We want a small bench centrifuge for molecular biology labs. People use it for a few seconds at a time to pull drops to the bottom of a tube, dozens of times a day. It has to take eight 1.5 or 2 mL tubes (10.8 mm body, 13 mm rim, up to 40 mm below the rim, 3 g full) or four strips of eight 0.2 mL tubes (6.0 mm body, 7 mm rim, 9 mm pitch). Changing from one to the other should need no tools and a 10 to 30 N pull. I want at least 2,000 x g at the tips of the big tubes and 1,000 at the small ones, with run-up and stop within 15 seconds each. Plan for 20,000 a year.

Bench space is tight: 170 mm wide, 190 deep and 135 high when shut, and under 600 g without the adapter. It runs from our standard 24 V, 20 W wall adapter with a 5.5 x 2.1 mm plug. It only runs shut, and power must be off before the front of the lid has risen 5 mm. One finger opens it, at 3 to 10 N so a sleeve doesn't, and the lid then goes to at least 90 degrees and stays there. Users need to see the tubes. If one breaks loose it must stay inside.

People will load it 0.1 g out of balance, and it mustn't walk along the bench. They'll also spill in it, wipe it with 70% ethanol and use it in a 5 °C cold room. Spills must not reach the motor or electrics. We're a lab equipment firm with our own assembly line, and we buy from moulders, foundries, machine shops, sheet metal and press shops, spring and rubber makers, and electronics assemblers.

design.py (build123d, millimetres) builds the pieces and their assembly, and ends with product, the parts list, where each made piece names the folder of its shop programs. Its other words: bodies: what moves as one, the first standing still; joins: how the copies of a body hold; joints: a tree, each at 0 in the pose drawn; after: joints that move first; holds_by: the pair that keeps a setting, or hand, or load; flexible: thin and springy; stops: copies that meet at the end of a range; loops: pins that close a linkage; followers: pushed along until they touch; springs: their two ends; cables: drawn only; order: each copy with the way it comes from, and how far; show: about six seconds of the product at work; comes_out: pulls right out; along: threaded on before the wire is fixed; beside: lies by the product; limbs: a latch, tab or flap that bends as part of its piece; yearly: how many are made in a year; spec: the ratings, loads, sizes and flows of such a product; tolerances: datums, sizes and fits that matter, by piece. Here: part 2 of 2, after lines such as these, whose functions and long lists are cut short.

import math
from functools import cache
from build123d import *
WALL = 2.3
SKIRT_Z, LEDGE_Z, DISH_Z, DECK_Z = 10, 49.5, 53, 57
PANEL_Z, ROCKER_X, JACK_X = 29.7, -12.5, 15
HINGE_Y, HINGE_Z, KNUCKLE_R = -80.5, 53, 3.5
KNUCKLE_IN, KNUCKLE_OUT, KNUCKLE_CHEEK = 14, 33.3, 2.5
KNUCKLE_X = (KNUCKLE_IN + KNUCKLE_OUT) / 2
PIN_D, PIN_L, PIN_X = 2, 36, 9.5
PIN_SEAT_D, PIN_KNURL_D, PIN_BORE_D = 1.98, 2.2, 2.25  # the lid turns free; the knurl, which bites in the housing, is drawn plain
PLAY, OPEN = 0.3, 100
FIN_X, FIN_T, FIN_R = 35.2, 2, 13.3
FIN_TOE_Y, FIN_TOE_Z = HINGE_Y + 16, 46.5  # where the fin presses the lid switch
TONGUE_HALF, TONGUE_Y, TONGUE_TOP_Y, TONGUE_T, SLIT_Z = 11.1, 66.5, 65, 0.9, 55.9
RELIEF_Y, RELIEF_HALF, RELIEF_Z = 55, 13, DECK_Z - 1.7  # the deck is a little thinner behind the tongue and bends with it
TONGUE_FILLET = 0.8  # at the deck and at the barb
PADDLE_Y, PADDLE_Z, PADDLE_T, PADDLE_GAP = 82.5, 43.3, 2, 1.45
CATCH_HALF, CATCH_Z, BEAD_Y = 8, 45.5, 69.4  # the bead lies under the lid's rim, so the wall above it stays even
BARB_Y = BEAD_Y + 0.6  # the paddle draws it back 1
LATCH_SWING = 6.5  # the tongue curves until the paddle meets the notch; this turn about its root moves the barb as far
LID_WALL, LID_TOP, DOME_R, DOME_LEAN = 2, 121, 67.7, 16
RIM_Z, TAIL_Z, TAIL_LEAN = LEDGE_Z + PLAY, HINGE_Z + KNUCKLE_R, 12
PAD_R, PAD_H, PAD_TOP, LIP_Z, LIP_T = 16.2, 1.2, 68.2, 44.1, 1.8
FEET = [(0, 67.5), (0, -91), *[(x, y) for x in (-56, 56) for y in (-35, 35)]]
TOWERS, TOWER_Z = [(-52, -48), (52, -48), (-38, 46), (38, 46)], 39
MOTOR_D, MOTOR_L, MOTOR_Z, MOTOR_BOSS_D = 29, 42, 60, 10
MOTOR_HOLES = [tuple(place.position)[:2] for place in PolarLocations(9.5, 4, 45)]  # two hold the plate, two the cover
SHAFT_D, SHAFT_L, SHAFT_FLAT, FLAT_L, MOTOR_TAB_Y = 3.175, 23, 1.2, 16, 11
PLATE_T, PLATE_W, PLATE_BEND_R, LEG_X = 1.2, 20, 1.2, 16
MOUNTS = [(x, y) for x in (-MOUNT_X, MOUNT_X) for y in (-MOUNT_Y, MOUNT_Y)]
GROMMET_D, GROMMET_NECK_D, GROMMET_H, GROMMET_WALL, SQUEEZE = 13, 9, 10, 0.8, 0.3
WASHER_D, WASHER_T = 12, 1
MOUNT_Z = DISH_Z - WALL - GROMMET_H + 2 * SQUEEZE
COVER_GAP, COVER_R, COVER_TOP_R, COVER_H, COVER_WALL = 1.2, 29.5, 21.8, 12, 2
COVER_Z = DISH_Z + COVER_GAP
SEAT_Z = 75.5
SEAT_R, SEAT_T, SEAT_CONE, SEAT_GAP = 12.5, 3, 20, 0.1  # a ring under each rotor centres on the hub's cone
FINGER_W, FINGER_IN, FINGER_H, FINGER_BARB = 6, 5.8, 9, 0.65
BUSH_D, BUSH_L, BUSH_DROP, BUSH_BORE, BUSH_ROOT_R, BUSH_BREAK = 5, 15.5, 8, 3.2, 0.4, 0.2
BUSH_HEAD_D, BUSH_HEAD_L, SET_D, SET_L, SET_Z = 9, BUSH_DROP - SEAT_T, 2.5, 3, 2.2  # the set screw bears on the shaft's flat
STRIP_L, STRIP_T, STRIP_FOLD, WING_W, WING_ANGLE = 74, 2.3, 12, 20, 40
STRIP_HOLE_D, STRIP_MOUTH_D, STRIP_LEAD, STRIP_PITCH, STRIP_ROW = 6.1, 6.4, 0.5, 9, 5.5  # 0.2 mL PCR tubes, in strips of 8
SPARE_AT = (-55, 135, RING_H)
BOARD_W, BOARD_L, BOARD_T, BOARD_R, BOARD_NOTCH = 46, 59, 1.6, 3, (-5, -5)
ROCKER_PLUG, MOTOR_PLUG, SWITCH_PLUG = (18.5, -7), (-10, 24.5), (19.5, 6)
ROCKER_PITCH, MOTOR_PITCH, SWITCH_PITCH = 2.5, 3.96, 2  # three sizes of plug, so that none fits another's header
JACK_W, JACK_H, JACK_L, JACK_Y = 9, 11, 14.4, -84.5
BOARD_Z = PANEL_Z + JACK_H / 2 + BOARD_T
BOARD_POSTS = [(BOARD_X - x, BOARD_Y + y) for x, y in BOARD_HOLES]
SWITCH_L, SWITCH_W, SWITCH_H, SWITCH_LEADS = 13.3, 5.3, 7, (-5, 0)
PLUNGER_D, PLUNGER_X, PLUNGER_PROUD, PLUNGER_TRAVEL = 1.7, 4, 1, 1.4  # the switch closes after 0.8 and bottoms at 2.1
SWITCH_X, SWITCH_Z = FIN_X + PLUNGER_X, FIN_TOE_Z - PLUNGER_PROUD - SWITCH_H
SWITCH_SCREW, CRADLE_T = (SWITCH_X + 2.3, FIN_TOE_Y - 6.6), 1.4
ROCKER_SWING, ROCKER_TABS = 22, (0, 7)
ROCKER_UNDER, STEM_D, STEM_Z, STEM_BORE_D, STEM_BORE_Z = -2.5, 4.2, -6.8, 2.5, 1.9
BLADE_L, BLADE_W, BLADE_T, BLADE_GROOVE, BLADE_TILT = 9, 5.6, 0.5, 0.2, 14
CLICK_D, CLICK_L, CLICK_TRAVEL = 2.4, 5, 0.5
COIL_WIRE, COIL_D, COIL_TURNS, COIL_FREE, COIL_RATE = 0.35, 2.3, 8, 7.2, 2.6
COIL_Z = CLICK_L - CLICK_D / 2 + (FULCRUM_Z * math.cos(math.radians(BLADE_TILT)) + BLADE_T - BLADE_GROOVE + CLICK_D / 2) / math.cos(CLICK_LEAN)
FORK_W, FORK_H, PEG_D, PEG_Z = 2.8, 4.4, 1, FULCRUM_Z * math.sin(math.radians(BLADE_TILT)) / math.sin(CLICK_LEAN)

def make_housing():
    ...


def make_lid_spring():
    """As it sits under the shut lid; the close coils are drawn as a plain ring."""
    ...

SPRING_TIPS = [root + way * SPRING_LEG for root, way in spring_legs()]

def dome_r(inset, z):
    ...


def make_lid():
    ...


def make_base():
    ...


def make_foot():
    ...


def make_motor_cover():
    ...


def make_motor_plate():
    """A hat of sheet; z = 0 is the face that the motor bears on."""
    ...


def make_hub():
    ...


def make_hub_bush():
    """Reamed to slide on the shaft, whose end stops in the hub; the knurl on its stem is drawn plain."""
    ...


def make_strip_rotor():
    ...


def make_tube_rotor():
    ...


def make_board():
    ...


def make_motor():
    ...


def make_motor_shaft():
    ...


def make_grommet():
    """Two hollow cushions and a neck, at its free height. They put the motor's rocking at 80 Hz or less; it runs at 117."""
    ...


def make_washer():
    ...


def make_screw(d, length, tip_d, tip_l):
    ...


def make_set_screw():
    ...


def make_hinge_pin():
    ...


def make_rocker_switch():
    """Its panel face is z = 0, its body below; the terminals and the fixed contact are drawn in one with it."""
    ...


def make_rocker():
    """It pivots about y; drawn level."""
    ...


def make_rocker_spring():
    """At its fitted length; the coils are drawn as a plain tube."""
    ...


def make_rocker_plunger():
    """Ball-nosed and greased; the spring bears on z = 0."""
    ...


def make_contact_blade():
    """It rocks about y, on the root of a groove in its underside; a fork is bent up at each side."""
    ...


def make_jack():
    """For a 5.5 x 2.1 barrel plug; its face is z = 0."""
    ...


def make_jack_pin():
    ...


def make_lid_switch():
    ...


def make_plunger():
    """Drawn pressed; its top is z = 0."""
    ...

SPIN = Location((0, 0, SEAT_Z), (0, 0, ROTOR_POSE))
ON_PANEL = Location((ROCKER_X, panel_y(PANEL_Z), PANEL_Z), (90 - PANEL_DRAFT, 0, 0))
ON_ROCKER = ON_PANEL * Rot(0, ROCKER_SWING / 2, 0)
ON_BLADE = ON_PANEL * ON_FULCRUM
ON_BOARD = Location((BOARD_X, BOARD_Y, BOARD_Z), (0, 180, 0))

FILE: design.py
if __name__ == "__main__":
    foot, grommet, washer, pin, spring = make_foot(), make_grommet(), make_washer(), make_hinge_pin(), make_lid_spring()
    screw, motor_screw, cover_screw = make_screw(2.9, 9.5, 0.6, 2.3), make_screw(3, 5, 2.3, 0.4), make_screw(3, 10, 2.3, 0.4)
    washers = [*[(x, y, MOUNT_Z - WASHER_T) for x, y in MOUNTS], (*SWITCH_SCREW, SWITCH_Z - WASHER_T)]
    screws = washers + [(x, y, z) for places, z in ((BOARD_POSTS, BOARD_Z - BOARD_T), (TOWERS, TOWER_Z - WALL)) for x, y in places]
    assembly = Compound(children=[
        Location((0, 0, 0)) * make_housing(),  # Housing-1
        Location((0, 0, 0)) * make_lid(),  # Lid-1
        *[Location((side * PIN_X, HINGE_Y, HINGE_Z), (0, side * 90, 0)) * pin for side in (-1, 1)],  # Hinge pin
        *[Location((side * KNUCKLE_X, 0, 0)) * spring for side in (-1, 1)],  # Lid spring
        Location((0, 0, 0)) * make_base(),  # Base-1
        *[Location((x, y, 0)) * foot for x, y in FEET],  # Foot
        Location((0, 0, COVER_Z)) * make_motor_cover(),  # Motor cover-1
        Location((0, 0, MOTOR_Z)) * make_motor_plate(),  # Motor plate-1
        Location((0, 0, MOTOR_Z)) * make_motor(),  # Motor-1
        SPIN * Location((0, 0, MOTOR_Z - SEAT_Z)) * make_motor_shaft(),  # Motor shaft-1
        *[Location((x, y, MOTOR_Z + PLATE_T)) * motor_screw for x, y in MOTOR_HOLES[::2]],  # Motor screw, thread lock
        *[Location((x, y, COVER_Z + COVER_H)) * cover_screw for x, y in MOTOR_HOLES[1::2]],  # Cover screw
        *[Location((x, y, MOUNT_Z - SQUEEZE)) * grommet for x, y in MOUNTS],  # Grommet
        *[Location(at) * washer for at in washers],  # Washer
        *[Location(at, (180, 0, 0)) * screw for at in screws],  # Screw
        SPIN * Location((0, 0, -BUSH_DROP)) * make_hub_bush(),  # Hub bush-1
        SPIN * Location((SHAFT_FLAT + SET_L, 0, SET_Z - BUSH_DROP), (0, 90, 0)) * make_set_screw(),  # Set screw, thread lock-1
        SPIN * make_hub(),  # Hub-1
        SPIN * make_strip_rotor(),  # Strip rotor-1
        Location(SPARE_AT) * make_tube_rotor(),  # Tube rotor-1
        ON_BOARD * make_board(),  # Board-1
        Location((JACK_X, JACK_Y, PANEL_Z), (90, 0, 0)) * make_jack(),  # DC jack-1
        Location((JACK_X, JACK_Y, PANEL_Z), (90, 0, 0)) * make_jack_pin(),  # Jack pin-1
        Location((SWITCH_X, FIN_TOE_Y, SWITCH_Z)) * make_lid_switch(),  # Lid switch-1
        Location((FIN_X, FIN_TOE_Y, FIN_TOE_Z)) * make_plunger(),  # Switch plunger-1
        ON_PANEL * make_rocker_switch(),  # Rocker switch-1
        ON_ROCKER * make_rocker(),  # Rocker-1
        ON_ROCKER * Location((0, 0, COIL_Z)) * make_rocker_spring(),  # Rocker spring-1
        ON_ROCKER * Location((0, 0, COIL_Z)) * make_rocker_plunger(),  # Rocker plunger-1
        ON_BLADE * make_contact_blade(),  # Contact blade-1
    ])


def copies(name, first, last):
    return [f"{name}-{n}" for n in range(first, last + 1)]


def at(place, *point):
    return list((place * Pos(*point)).position)


def lead(colour, *stations):
    return {"d": 1.5, "finish": colour + " plastic", "through": [["frame", list(point), way] for point, way in stations]}


ABOVE, BELOW = [0, 0, 1], [0, 0, -1]
MOTOR, JACK, SWITCH = "brushed DC motor 29 x 42, 12 V 12 W, 7000 rpm", "DC jack 5.5 x 2.1 for boards, 24 V 3 A", "sealed microswitch 13.3 x 5.3 with potted leads, long-travel plunger, 24 V 1 A"
ROCKER = f"snap-in rocker switch 21 x 15, 6 A, 4.5 N, with compression spring: wire {COIL_WIRE}, outer {COIL_D}, free length {COIL_FREE}, {COIL_TURNS} active coils, {COIL_RATE} N/mm"

# The 24 V 20 W wall adapter and the sleeves for smaller tubes are accessories
product = {
    "name": "Mini centrifuge",
    "yearly": 20000,
    "pieces": {
        "Housing": {"folder": "housing", "material": "ABS", "finish": "#eceef4 plastic"},
        "Lid": {"folder": "lid", "material": "PC", "finish": "#0a58b8 clear"},
        "Lid spring": {"folder": "lid_spring", "material": "stainless spring steel 301", "finish": "steel", "flexible": True},
        "Base": {"folder": "base", "material": "ABS", "finish": "black plastic"},
        "Foot": {"folder": "foot", "material": "rubber NBR", "finish": "black rubber"},
        "Motor cover": {"folder": "motor_cover", "material": "ABS", "finish": "black plastic"},
        "Motor plate": {"folder": "motor_plate", "material": "galvanised steel DX51D", "finish": "zinc steel"},
        "Hub": {"folder": "hub", "material": "acetal (POM)", "finish": "black plastic"},
        "Hub bush": {"folder": "hub_bush", "material": "brass C360", "finish": "brass"},
        "Strip rotor": {"folder": "strip_rotor", "material": "PA6-GF30", "finish": "black plastic"},
        "Tube rotor": {"folder": "tube_rotor", "material": "PA6-GF30", "finish": "black plastic"},
        "Board": {"folder": "board", "material": "FR4", "finish": "green plastic"},
        "Motor": {"bought": MOTOR, "material": "steel", "finish": "zinc steel", "grams": 105,
                  "threads": [{"male": False, "d": 3, "pitch": 0.5, "from": [x, y, 0], "to": [x, y, -6]} for x, y in MOTOR_HOLES]},
        "Motor shaft": {"bought": MOTOR, "material": "steel", "finish": "steel", "grams": 4},
        "Rocker switch": {"bought": ROCKER, "material": "PA6", "finish": "black plastic", "grams": 3},
        "Rocker": {"bought": ROCKER, "material": "PA6", "finish": "black plastic", "grams": 1},
        "Rocker plunger": {"bought": ROCKER, "material": "brass", "finish": "nickel", "grams": 0.2},
        "Rocker spring": {"bought": ROCKER, "material": "spring steel", "finish": "steel", "grams": 0.05},
        "Contact blade": {"bought": ROCKER, "material": "brass", "finish": "silver", "grams": 0.3},
        "DC jack": {"bought": JACK, "material": "PBT-GF30", "finish": "black plastic", "grams": 1.5},
        "Jack pin": {"bought": JACK, "material": "brass", "finish": "nickel"},
        "Lid switch": {"bought": SWITCH, "material": "PBT-GF30", "finish": "black plastic", "grams": 0.7},
        "Switch plunger": {"bought": SWITCH, "material": "acetal (POM)", "finish": "red plastic", "grams": 0.1},
        "Grommet": {"bought": "hollow damping grommet 13 x 10 for a 9 mm hole, 30 Shore A, 3.5 N/mm", "material": "silicone", "finish": "black rubber", "grams": 0.35},
        "Washer": {"bought": "wide washer 3.2 x 12 x 1", "material": "steel", "finish": "zinc steel", "grams": 0.8},
        "Screw": {"bought": "TAPPING 2.9x9.5"},
        "Motor screw, thread lock": {"bought": "ISO7045 M3x5"},
        "Cover screw": {"bought": "ISO7045 M3x10"},
        "Set screw, thread lock": {"bought": f"ISO4026 M{SET_D}x{SET_L}"},
        "Hinge pin": {"bought": f"knurled hinge pin {PIN_D} x {PIN_L}, knurl {PIN_KNURL_D}, A2", "material": "stainless steel 304", "finish": "steel"},
    },
    "bodies": {"frame": [], "lid": ["Lid-1"], "spindle": ["Motor shaft-1", "Hub bush-1", "Set screw, thread lock-1", "Hub-1"], "rotor": ["Strip rotor-1"], "rocker": ["Rocker-1", "Rocker spring-1"], "plunger": ["Switch plunger-1"],
               "click": ["Rocker plunger-1"], "blade": ["Contact blade-1"]},
    "joins": [*[[pin, "Housing-1", "press"] for pin in copies("Hinge pin", 1, 2)],
              *[[foot, "Base-1", "snap"] for foot in copies("Foot", 1, 6)],
              ["Hub-1", "Hub bush-1", "overmould"],
              ["Rocker switch-1", "Housing-1", "snap"], ["DC jack-1", "Board-1", "solder"]],
    "joints": [
        # The latch holds the lid down against its springs; freed, it swings open and leans past centre on its heel. Only opening needs the paddle
        {"name": "lid", "type": "hinge", "on": "frame", "moves": "lid", "at": [0, HINGE_Y, HINGE_Z], "axis": [1, 0, 0], "range": [0, OPEN], "after": {"latch": LATCH_SWING}, "holds_by": "hand"},
        {"name": "spin", "type": "hinge", "on": "frame", "moves": "spindle", "at": [0, 0, SEAT_Z], "axis": ABOVE},
        # The two snap fingers hold it; the tube rotor clicks on in the same way
        {"name": "rotor", "type": "slide", "on": "spindle", "moves": "rotor", "at": [0, 0, SEAT_Z], "axis": ABOVE, "range": [0, 12], "comes_out": True, "after": {"lid": OPEN}, "holds_by": ["Hub-1", "Strip rotor-1"]},
        {"name": "power", "type": "hinge", "on": "frame", "moves": "rocker", "at": at(ON_PANEL, 0, 0, 0), "axis": list(-ON_PANEL.y_axis.direction), "range": [0, ROCKER_SWING], "holds_by": ["Rocker plunger-1", "Contact blade-1"]},
        {"name": "click", "type": "slide", "on": "rocker", "moves": "click", "at": at(ON_ROCKER, 0, 0, COIL_Z), "axis": list(ON_ROCKER.z_axis.direction), "range": [0, CLICK_TRAVEL]},
        {"name": "blade", "type": "hinge", "on": "frame", "moves": "blade", "at": at(ON_BLADE, 0, 0, 0), "axis": list(ON_BLADE.y_axis.direction), "range": [0, 2 * BLADE_TILT]},
        {"name": "plunger", "type": "slide", "on": "frame", "moves": "plunger", "at": [FIN_X, FIN_TOE_Y, FIN_TOE_Z], "axis": ABOVE, "range": [0, PLUNGER_TRAVEL]},
    ],
    "loops": [{"between": ["blade", "rocker"], "type": "slot", "at": at(ON_ROCKER, 0, 0, PEG_Z), "axis": list(ON_BLADE.y_axis.direction), "along": list(ON_BLADE.z_axis.direction)}],
    "limbs": [
        {"name": "latch", "of": "Housing-1", "box": [[-TONGUE_HALF - 0.5, 60, PADDLE_Z - PADDLE_T - 0.3], [TONGUE_HALF + 0.5, PADDLE_Y + 1, RELIEF_Z - TONGUE_FILLET - 0.1]],
         "at": [0, TONGUE_TOP_Y - 0.1, RELIEF_Z - TONGUE_FILLET], "axis": [-1, 0, 0], "range": [0, LATCH_SWING]},
        *[{"name": name, "of": "Hub-1", "box": [[-FINGER_W / 2 - 0.3, min(side * 5.2, side * 8.6), -SEAT_T + 0.6], [FINGER_W / 2 + 0.3, max(side * 5.2, side * 8.6), FINGER_H + 0.5]],
           "at": at(SPIN, 0, side * 6.6, -SEAT_T), "axis": list(side * SPIN.x_axis.direction), "range": [0, 5]} for name, side in (("finger a", 1), ("finger b", -1))],
    ],
    "springs": [*[{"copy": f"Lid spring-{n}", "from": ["frame", list(SPRING_TIPS[0] + (x, 0, 0))], "to": ["lid", list(SPRING_TIPS[1] + (x, 0, 0))]} for n, x in ((1, -KNUCKLE_X), (2, KNUCKLE_X))],
                {"copy": "Rocker spring-1", "from": ["rocker", at(ON_ROCKER, 0, 0, STEM_BORE_Z)], "to": ["click", at(ON_ROCKER, 0, 0, COIL_Z)]}],
    "followers": [{"joint": "plunger", "between": ["Switch plunger-1", "Lid-1"], "toward": 1},
                  {"joint": "click", "between": ["Rocker plunger-1", "Contact blade-1"], "toward": -1},
                  *[{"joint": name, "between": [name, "Strip rotor-1"], "toward": -1} for name in ("finger a", "finger b")]],
    "stops": [{"joint": "lid", "at": 0, "between": ["Lid-1", "Housing-1"]}, {"joint": "lid", "at": OPEN, "between": ["Lid-1", "Housing-1"]},
              {"joint": "rotor", "at": 0, "between": ["Strip rotor-1", "Hub-1"]},
              *[{"joint": "power", "at": end, "between": ["Rocker-1", "Rocker switch-1"]} for end in (0, ROCKER_SWING)]],
    "cables": [  # each pair ends in a two-pole plug at the board, and is plugged in before the base goes on
        *[lead("red", (at(ON_PANEL, tab, 0, -17), [0, 1, 0]), (at(ON_BOARD, ROCKER_PLUG[0], ROCKER_PLUG[1] + n * ROCKER_PITCH, BOARD_T), ABOVE)) for n, tab in zip((1, 0), ROCKER_TABS)],
        *[lead(colour, ((0, side * MOTOR_TAB_Y, MOTOR_Z - MOTOR_L - 3), [1, 0, 0]), ((20 + 2 * n, -14, 18), [0, -1, 0.5]), (at(ON_BOARD, MOTOR_PLUG[0] + n * MOTOR_PITCH, MOTOR_PLUG[1], BOARD_T), ABOVE))
          for n, (colour, side) in enumerate((("red", -1), ("black", 1)))],
        *[lead("blue", ((SWITCH_X + x, FIN_TOE_Y + 1, SWITCH_Z), BELOW), ((22, -55 - 2 * n, 16), [-1, 0.3, 0]), (at(ON_BOARD, SWITCH_PLUG[0], SWITCH_PLUG[1] - n * SWITCH_PITCH, BOARD_T), ABOVE))
          for n, x in enumerate(SWITCH_LEADS)],  # they hang in a loop, so that drips can't follow them to the board
    ],
    "order": [
        {"put": ["Housing-1"]},
        {"group": "drive", "steps": [{"put": ["Motor plate-1"]}, {"put": copies("Grommet", 1, 4), "from": BELOW, "travel": 12},
                                     {"put": ["Motor-1", "Motor shaft-1"], "from": BELOW, "travel": 45}, {"put": copies("Motor screw, thread lock", 1, 2), "from": ABOVE, "travel": 30}]},
        {"put": ["@drive"], "from": BELOW, "travel": 80},
        {"put": ["Lid switch-1", "Switch plunger-1"], "from": BELOW, "travel": 40},
        {"put": copies("Washer", 1, 5), "from": BELOW, "travel": 40},
        {"put": copies("Screw", 1, 5), "from": BELOW, "travel": 45},
        {"put": ["Motor cover-1"], "from": ABOVE, "travel": 30},
        {"put": copies("Cover screw", 1, 2), "from": ABOVE, "travel": 30},
        {"group": "hub", "steps": [{"put": ["Hub bush-1"]}, {"put": ["Hub-1"], "from": ABOVE, "travel": 20}]},  # the hub is moulded round the bush
        {"put": ["@hub"], "from": ABOVE, "travel": 20},
        {"put": ["Set screw, thread lock-1"], "from": list(SPIN.x_axis.direction), "travel": 20},
        {"put": ["Strip rotor-1"], "from": ABOVE, "travel": 20},
        {"put": copies("Lid spring", 1, 2), "from": BELOW, "travel": 50},  # they go in slack, with the lid held open
        {"put": ["Lid-1"], "from": ABOVE, "travel": 60},
        {"put": ["Hinge pin-1"], "from": [-1, 0, 0], "travel": 45},
        {"put": ["Hinge pin-2"], "from": [1, 0, 0], "travel": 45},
        {"put": ["Rocker switch-1", "Rocker-1", "Rocker spring-1", "Rocker plunger-1", "Contact blade-1"], "from": [0, -1, 0], "travel": 25},
        {"group": "board", "steps": [{"put": ["Board-1"]}, {"put": ["DC jack-1", "Jack pin-1"], "from": BELOW, "travel": 10}]},
        {"put": ["@board"], "path": [[0, 3.5, 0], [0, 0, -45]]},
        {"put": copies("Screw", 6, 8), "from": BELOW, "travel": 40},
        {"group": "base", "steps": [{"put": ["Base-1"]}, {"put": copies("Foot", 1, 6), "from": BELOW, "travel": 10}]},
        {"put": ["@base"], "from": BELOW, "travel": 40},
        {"put": copies("Screw", 9, 12), "from": BELOW, "travel": 50},
        {"put": ["Tube rotor-1"], "from": ABOVE, "travel": 20},
    ],
    "beside": ["Tube rotor-1"],
    "tolerances": {  # barb and bead are gauged from the hinge bore, so that they overlap by 0.2 to 1
        "Housing": {"datums": [[0, HINGE_Y, LEDGE_Z], [KNUCKLE_IN + 1, HINGE_Y, HINGE_Z]], "features": [{"at": [0, BARB_Y - 0.6, CATCH_Z + 1.25], "place": 0.2}]},
        "Lid": {"datums": [[0, -dome_r(LID_WALL / 2, RIM_Z), RIM_Z], [PIN_X + 2, HINGE_Y, HINGE_Z]], "features": [{"at": [0, BEAD_Y + 0.3, LIP_Z + 0.25], "place": 0.2}]},
    },
    "show": [{"move": {"latch": LATCH_SWING}, "seconds": 0.4}, {"move": {"lid": OPEN}, "seconds": 1.1}, {"move": {"lid": 0}, "seconds": 1.1}, {"move": {"latch": 0}, "seconds": 0.3},
             {"move": {"power": ROCKER_SWING}, "seconds": 0.3}, {"move": {"spin": 2880}, "seconds": 3, "steady": True}, {"move": {"power": 0}, "seconds": 0.3}],
    "spec": {
        "size": [None, None, 122], "grams": 500, "volts": 24, "watts": 20, "rpm": 7000, "rcf": 2680, "range_c": [5, 40], "wetted": [], "meets": ["water", "ethanol"],
        "mates": [["Tube rotor-1", "tube 1.5 hole"], ["Tube rotor-1", "tube 2 hole"], ["Strip rotor-1", "tube 0.2 hole"], ["Strip rotor-1", "pitch 9"]],
        "acts": [
            {"act": "plug in", "mate": "barrel plug 5.5 x 2.1", "from": 0, "to": 9, "grip": "DC jack-1", "at": [JACK_X, JACK_Y, PANEL_Z], "hold": "Housing-1",
             "by": ["leaf contact of the bought jack"], "curve": [[0, 0], [3, 10], [5, 6], [9, 6]], "source": "usual for such a part"},
            {"act": "press latch paddle", "joint": "latch", "from": 0, "to": LATCH_SWING, "grip": "Housing-1", "at": [0, PADDLE_Y - 2, PADDLE_Z - 0.2], "hold": "Base-1",
             "by": ["latch"], "curve": [[0, 0], [3.8, 2.5], [LATCH_SWING, 4.3]], "source": "worked"},
            {"act": "let lid swing open", "joint": "lid", "from": 0, "to": OPEN, "grip": "Lid-1", "at": [0, -25, 116.2], "hold": "Housing-1",
             "by": copies("Lid spring", 1, 2), "curve": [[0, -0.27], [25, -0.21], [69, -0.32], [OPEN, -0.42]], "source": "worked"},
            {"act": "pull rotor off", "joint": "rotor", "from": 0, "to": 12, "grip": "Strip rotor-1", "at": at(SPIN, STRIP_L / 2, 0, 1), "hold": "Housing-1",
             "by": [["Hub-1", "Strip rotor-1"]], "curve": [[0, 0], [0.3, 22], [1, 3], [2.5, 3], [3.5, -3], [4.5, 0.1], [12, 0.1]], "source": "worked"},
            {"act": "click rotor on", "joint": "rotor", "from": 12, "to": 0, "grip": "Strip rotor-1", "at": at(SPIN, STRIP_L / 2, 0, 1), "hold": "Housing-1",
             "by": [["Hub-1", "Strip rotor-1"]], "curve": [[12, -0.1], [4, 0], [2.4, 10], [1.8, 3], [0.7, 3], [0.4, -5], [0, 0]], "source": "worked"},
            {"act": "tube from hole", "mate": "tube 0.2", "from": 0, "to": 21, "grip": "Strip rotor-1", "at": at(SPIN, STRIP_PITCH / 2, 23, 11), "hold": "Strip rotor-1",
             "by": ["weight"], "curve": [[0, 0.3], [3, 0.05], [21, 0.05]], "source": "usual for such a part"},
            {"act": "turn rotor to the next place", "joint": "spin", "from": 0, "to": 180, "grip": "Strip rotor-1", "at": at(SPIN, STRIP_L / 2, 0, 1), "hold": "Housing-1",
             "by": ["brushes and cogging of the bought motor"], "curve": [[0, 4], [10, 3], [180, 3]], "source": "usual for such a part"},
            {"act": "switch on", "joint": "power", "from": 0, "to": ROCKER_SWING, "grip": "Rocker-1", "at": at(ON_ROCKER, -6, 0, 3.6), "hold": "Housing-1",
             "by": ["Rocker spring-1", ["Rocker plunger-1", "Contact blade-1"]], "curve": [[0, 4.5], [5.5, 2.8], [11, 0.9], [13.5, 0], [ROCKER_SWING, -2.2]], "source": "worked"},
            {"act": "shut lid to the click", "joint": "lid", "from": OPEN, "to": 0, "grip": "Lid-1", "at": [0, -25, 116.2], "hold": "Housing-1",
             "by": [["Lid-1", "Housing-1"], *copies("Lid spring", 1, 2), "spring of the bought lid switch"], "curve": [[OPEN, 0.42], [25, 0.24], [5, 0.28], [0.8, 0.6], [0.5, 7], [0.3, 2], [0, 0.6]], "source": "worked"},
        ],
    },
}
